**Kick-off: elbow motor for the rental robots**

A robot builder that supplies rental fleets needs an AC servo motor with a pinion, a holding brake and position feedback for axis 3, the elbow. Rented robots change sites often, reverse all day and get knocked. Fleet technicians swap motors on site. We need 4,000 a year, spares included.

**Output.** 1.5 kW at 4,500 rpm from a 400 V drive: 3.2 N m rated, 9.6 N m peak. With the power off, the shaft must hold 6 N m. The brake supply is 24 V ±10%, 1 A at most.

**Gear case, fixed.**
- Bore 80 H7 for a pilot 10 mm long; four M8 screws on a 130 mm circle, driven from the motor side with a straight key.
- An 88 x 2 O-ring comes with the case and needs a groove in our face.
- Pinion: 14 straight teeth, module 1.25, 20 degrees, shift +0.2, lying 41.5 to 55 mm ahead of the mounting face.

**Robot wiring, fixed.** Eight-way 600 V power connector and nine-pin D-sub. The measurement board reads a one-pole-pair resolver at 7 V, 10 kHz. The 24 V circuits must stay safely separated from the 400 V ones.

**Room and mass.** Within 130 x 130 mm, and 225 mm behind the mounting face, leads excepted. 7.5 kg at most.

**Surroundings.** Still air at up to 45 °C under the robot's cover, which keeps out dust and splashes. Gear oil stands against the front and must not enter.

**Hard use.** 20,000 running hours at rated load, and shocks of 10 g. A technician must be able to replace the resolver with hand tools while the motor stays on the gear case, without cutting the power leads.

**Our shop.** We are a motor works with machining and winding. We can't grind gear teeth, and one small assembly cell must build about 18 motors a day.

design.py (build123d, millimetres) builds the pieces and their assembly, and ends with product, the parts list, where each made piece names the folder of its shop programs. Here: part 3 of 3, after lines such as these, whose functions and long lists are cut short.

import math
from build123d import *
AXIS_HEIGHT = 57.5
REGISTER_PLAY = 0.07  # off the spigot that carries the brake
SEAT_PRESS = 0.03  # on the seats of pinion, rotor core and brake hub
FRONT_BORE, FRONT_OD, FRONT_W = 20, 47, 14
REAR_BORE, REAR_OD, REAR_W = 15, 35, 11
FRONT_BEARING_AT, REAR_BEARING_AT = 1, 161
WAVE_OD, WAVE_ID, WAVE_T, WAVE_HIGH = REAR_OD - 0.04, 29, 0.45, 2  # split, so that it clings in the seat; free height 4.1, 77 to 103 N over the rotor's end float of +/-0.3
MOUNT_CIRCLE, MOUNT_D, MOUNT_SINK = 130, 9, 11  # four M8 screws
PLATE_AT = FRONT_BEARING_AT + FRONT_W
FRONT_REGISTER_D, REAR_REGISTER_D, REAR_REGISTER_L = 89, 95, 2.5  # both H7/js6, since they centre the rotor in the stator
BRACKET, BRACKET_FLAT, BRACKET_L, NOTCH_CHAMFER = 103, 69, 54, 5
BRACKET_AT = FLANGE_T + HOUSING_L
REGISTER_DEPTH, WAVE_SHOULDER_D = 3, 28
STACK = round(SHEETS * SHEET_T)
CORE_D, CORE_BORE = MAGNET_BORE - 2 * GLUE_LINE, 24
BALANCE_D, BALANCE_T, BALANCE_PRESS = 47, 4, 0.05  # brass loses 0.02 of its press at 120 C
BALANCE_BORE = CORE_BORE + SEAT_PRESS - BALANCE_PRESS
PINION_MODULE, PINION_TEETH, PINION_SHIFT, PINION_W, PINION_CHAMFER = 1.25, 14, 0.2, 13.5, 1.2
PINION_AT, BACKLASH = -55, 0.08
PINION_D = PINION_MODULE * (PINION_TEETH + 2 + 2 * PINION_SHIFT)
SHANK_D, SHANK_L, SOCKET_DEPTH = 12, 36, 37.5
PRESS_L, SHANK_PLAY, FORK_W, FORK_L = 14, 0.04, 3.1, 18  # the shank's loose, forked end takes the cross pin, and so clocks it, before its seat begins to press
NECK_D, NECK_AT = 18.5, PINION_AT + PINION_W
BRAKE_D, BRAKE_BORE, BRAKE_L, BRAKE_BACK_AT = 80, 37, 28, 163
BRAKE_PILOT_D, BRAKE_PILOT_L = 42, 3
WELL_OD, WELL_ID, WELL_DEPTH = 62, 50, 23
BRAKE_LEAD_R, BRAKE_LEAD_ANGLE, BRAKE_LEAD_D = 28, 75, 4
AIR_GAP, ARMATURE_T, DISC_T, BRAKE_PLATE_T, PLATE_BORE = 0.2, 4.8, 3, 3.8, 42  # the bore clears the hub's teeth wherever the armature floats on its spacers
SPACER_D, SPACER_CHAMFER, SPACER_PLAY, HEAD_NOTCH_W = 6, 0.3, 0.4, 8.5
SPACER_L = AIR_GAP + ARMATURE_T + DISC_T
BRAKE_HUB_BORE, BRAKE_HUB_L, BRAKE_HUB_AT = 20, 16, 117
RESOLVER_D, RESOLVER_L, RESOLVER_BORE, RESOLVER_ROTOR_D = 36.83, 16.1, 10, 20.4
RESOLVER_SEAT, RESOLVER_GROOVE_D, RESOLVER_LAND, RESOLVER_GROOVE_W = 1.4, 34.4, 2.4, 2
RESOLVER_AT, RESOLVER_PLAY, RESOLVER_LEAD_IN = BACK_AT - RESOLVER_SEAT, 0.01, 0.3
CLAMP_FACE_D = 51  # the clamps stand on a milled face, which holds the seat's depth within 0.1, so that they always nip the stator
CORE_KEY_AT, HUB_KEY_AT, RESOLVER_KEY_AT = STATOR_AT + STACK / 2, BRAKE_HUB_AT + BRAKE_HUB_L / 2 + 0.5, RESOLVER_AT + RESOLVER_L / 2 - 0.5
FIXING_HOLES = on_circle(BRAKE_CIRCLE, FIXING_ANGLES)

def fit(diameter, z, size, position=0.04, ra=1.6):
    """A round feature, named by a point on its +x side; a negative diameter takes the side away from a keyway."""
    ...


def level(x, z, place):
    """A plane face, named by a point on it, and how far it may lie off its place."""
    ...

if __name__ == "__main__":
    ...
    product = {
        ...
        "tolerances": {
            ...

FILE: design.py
            "Rear bracket": {"general": "ISO 2768-mK", "datums": [[BRACKET / 2 - 2, 0, 0], [REAR_REGISTER_D / 2, 0, REGISTER_DEPTH / 2]], "features": [
                fit(REAR_REGISTER_D, REGISTER_DEPTH / 2, "H7"), fit(REAR_OD, REAR_BEARING_AT + 2 - BRACKET_AT, "H6", 0.02),
                fit(RESOLVER_D + RESOLVER_PLAY, BRACKET_L - RESOLVER_SEAT / 2, "H7", 0.03), fit(BRAKE_PILOT_D - REGISTER_PLAY, BRAKE_BACK_AT - 1 - BRACKET_AT, "h8"),
                level(REAR_OD / 2 - 1.5, REAR_BEARING_AT + REAR_W + WAVE_HIGH - BRACKET_AT, 0.05), level(RESOLVER_D / 2 - 2, RESOLVER_AT - BRACKET_AT, 0.05),
                level(CLAMP_FACE_D / 2 - 1, BRACKET_L, 0.05),
                {"at": [FIXING_HOLES[0][0] + 3, FIXING_HOLES[0][1], BRAKE_BACK_AT - BRACKET_AT], "place": 0.05}]},
            "Shaft": {"general": "ISO 2768-mK", "datums": [[FRONT_BORE / 2 + 2, 0, PLATE_AT], [FRONT_BORE / 2, 0, FRONT_BEARING_AT + FRONT_W / 2]], "features": [
                fit(FRONT_BORE, FRONT_BEARING_AT + FRONT_W / 2, [0, 0.011], 0.02, 0.4), fit(REAR_BORE, REAR_BEARING_AT + REAR_W / 2, [0, 0.009], 0.02, 0.4),  # k5, whose lower limits are 0.002 and 0.001 over
                fit(SHANK_D, NECK_AT + PRESS_L / 2, "JS6", 0.02, 0.8), fit(-CORE_BORE - SEAT_PRESS, CORE_KEY_AT, "js5", 0.02, 0.8), fit(-BRAKE_HUB_BORE - SEAT_PRESS, HUB_KEY_AT, "js5", 0.02, 0.8),
                fit(RESOLVER_PLAY - RESOLVER_BORE, RESOLVER_KEY_AT, "js5", 0.02, 0.8),
                level(BRAKE_HUB_BORE / 2 + 0.5, BRAKE_HUB_AT, 0.1), level(REAR_BORE / 2 + 1, REAR_BEARING_AT, 0.05), level(RESOLVER_BORE / 2 + 1, RESOLVER_AT, 0.05)]},
            "Pinion": {"general": "ISO 2768-mK", "datums": [[SHANK_D / 2 + 0.6, 0, PINION_W], [(SHANK_D + SEAT_PRESS) / 2, 0, PINION_W + PRESS_L / 2]], "features": [
                fit(SHANK_D + SEAT_PRESS, PINION_W + PRESS_L / 2, "js5", 0.01, 0.4), fit(PINION_D, PINION_W / 2, "h10", 0.02)]},  # the teeth run true to the shank within 0.02
            **{name: {"general": "ISO 2768-mK", "datums": [[-bore / 2 - 4, 0, 0], [-bore / 2, 0, length / 2]], "features": [fit(-bore, length / 2, "JS7"), *others]}
               for name, bore, length, *others in (("Rotor core", CORE_BORE, STACK, fit(CORE_D, STACK / 2, "js8")), ("Balance ring", BALANCE_BORE, BALANCE_T), ("Brake hub", BRAKE_HUB_BORE, BRAKE_HUB_L))},
            "Brake body": {"general": "ISO 2768-mK", "datums": [[BRAKE_D / 2 - 3, 0, BRAKE_L], [BRAKE_PILOT_D / 2, 0, BRAKE_L - BRAKE_PILOT_L / 2]], "features": [
                fit(BRAKE_PILOT_D, BRAKE_L - BRAKE_PILOT_L / 2, "H8"), level(WELL_ID / 2 - 2, 0, 0.05)]},
            **{name: {"general": "ISO 2768-mK", "datums": [[x, 0, 0]], "features": [level(x, thick, place)]}  # the three sizes that set the brake's gap
               for name, x, thick, place in (("Brake spacer", SPACER_D / 2 - 0.8, SPACER_L, 0.01), ("Brake armature", BRAKE_LEAD_R, ARMATURE_T, 0.01), ("Friction disc", BRAKE_LEAD_R, DISC_T, 0.02))},
        },
        "spec": {
            "grams": 6680, "volts": 400, "watts": 1500, "rpm": 4500,
            "mates": [["Front flange-1", f"PCD {MOUNT_CIRCLE}"]],
            "loads": [{"joint": "shaft", "newton_metres": 9.6}, {"on": "Pinion-1", "newtons": 1170, "way": [0, 0, -1], "at": [PINION_AT + PINION_W / 2, 0, AXIS_HEIGHT]}],
        },
    }
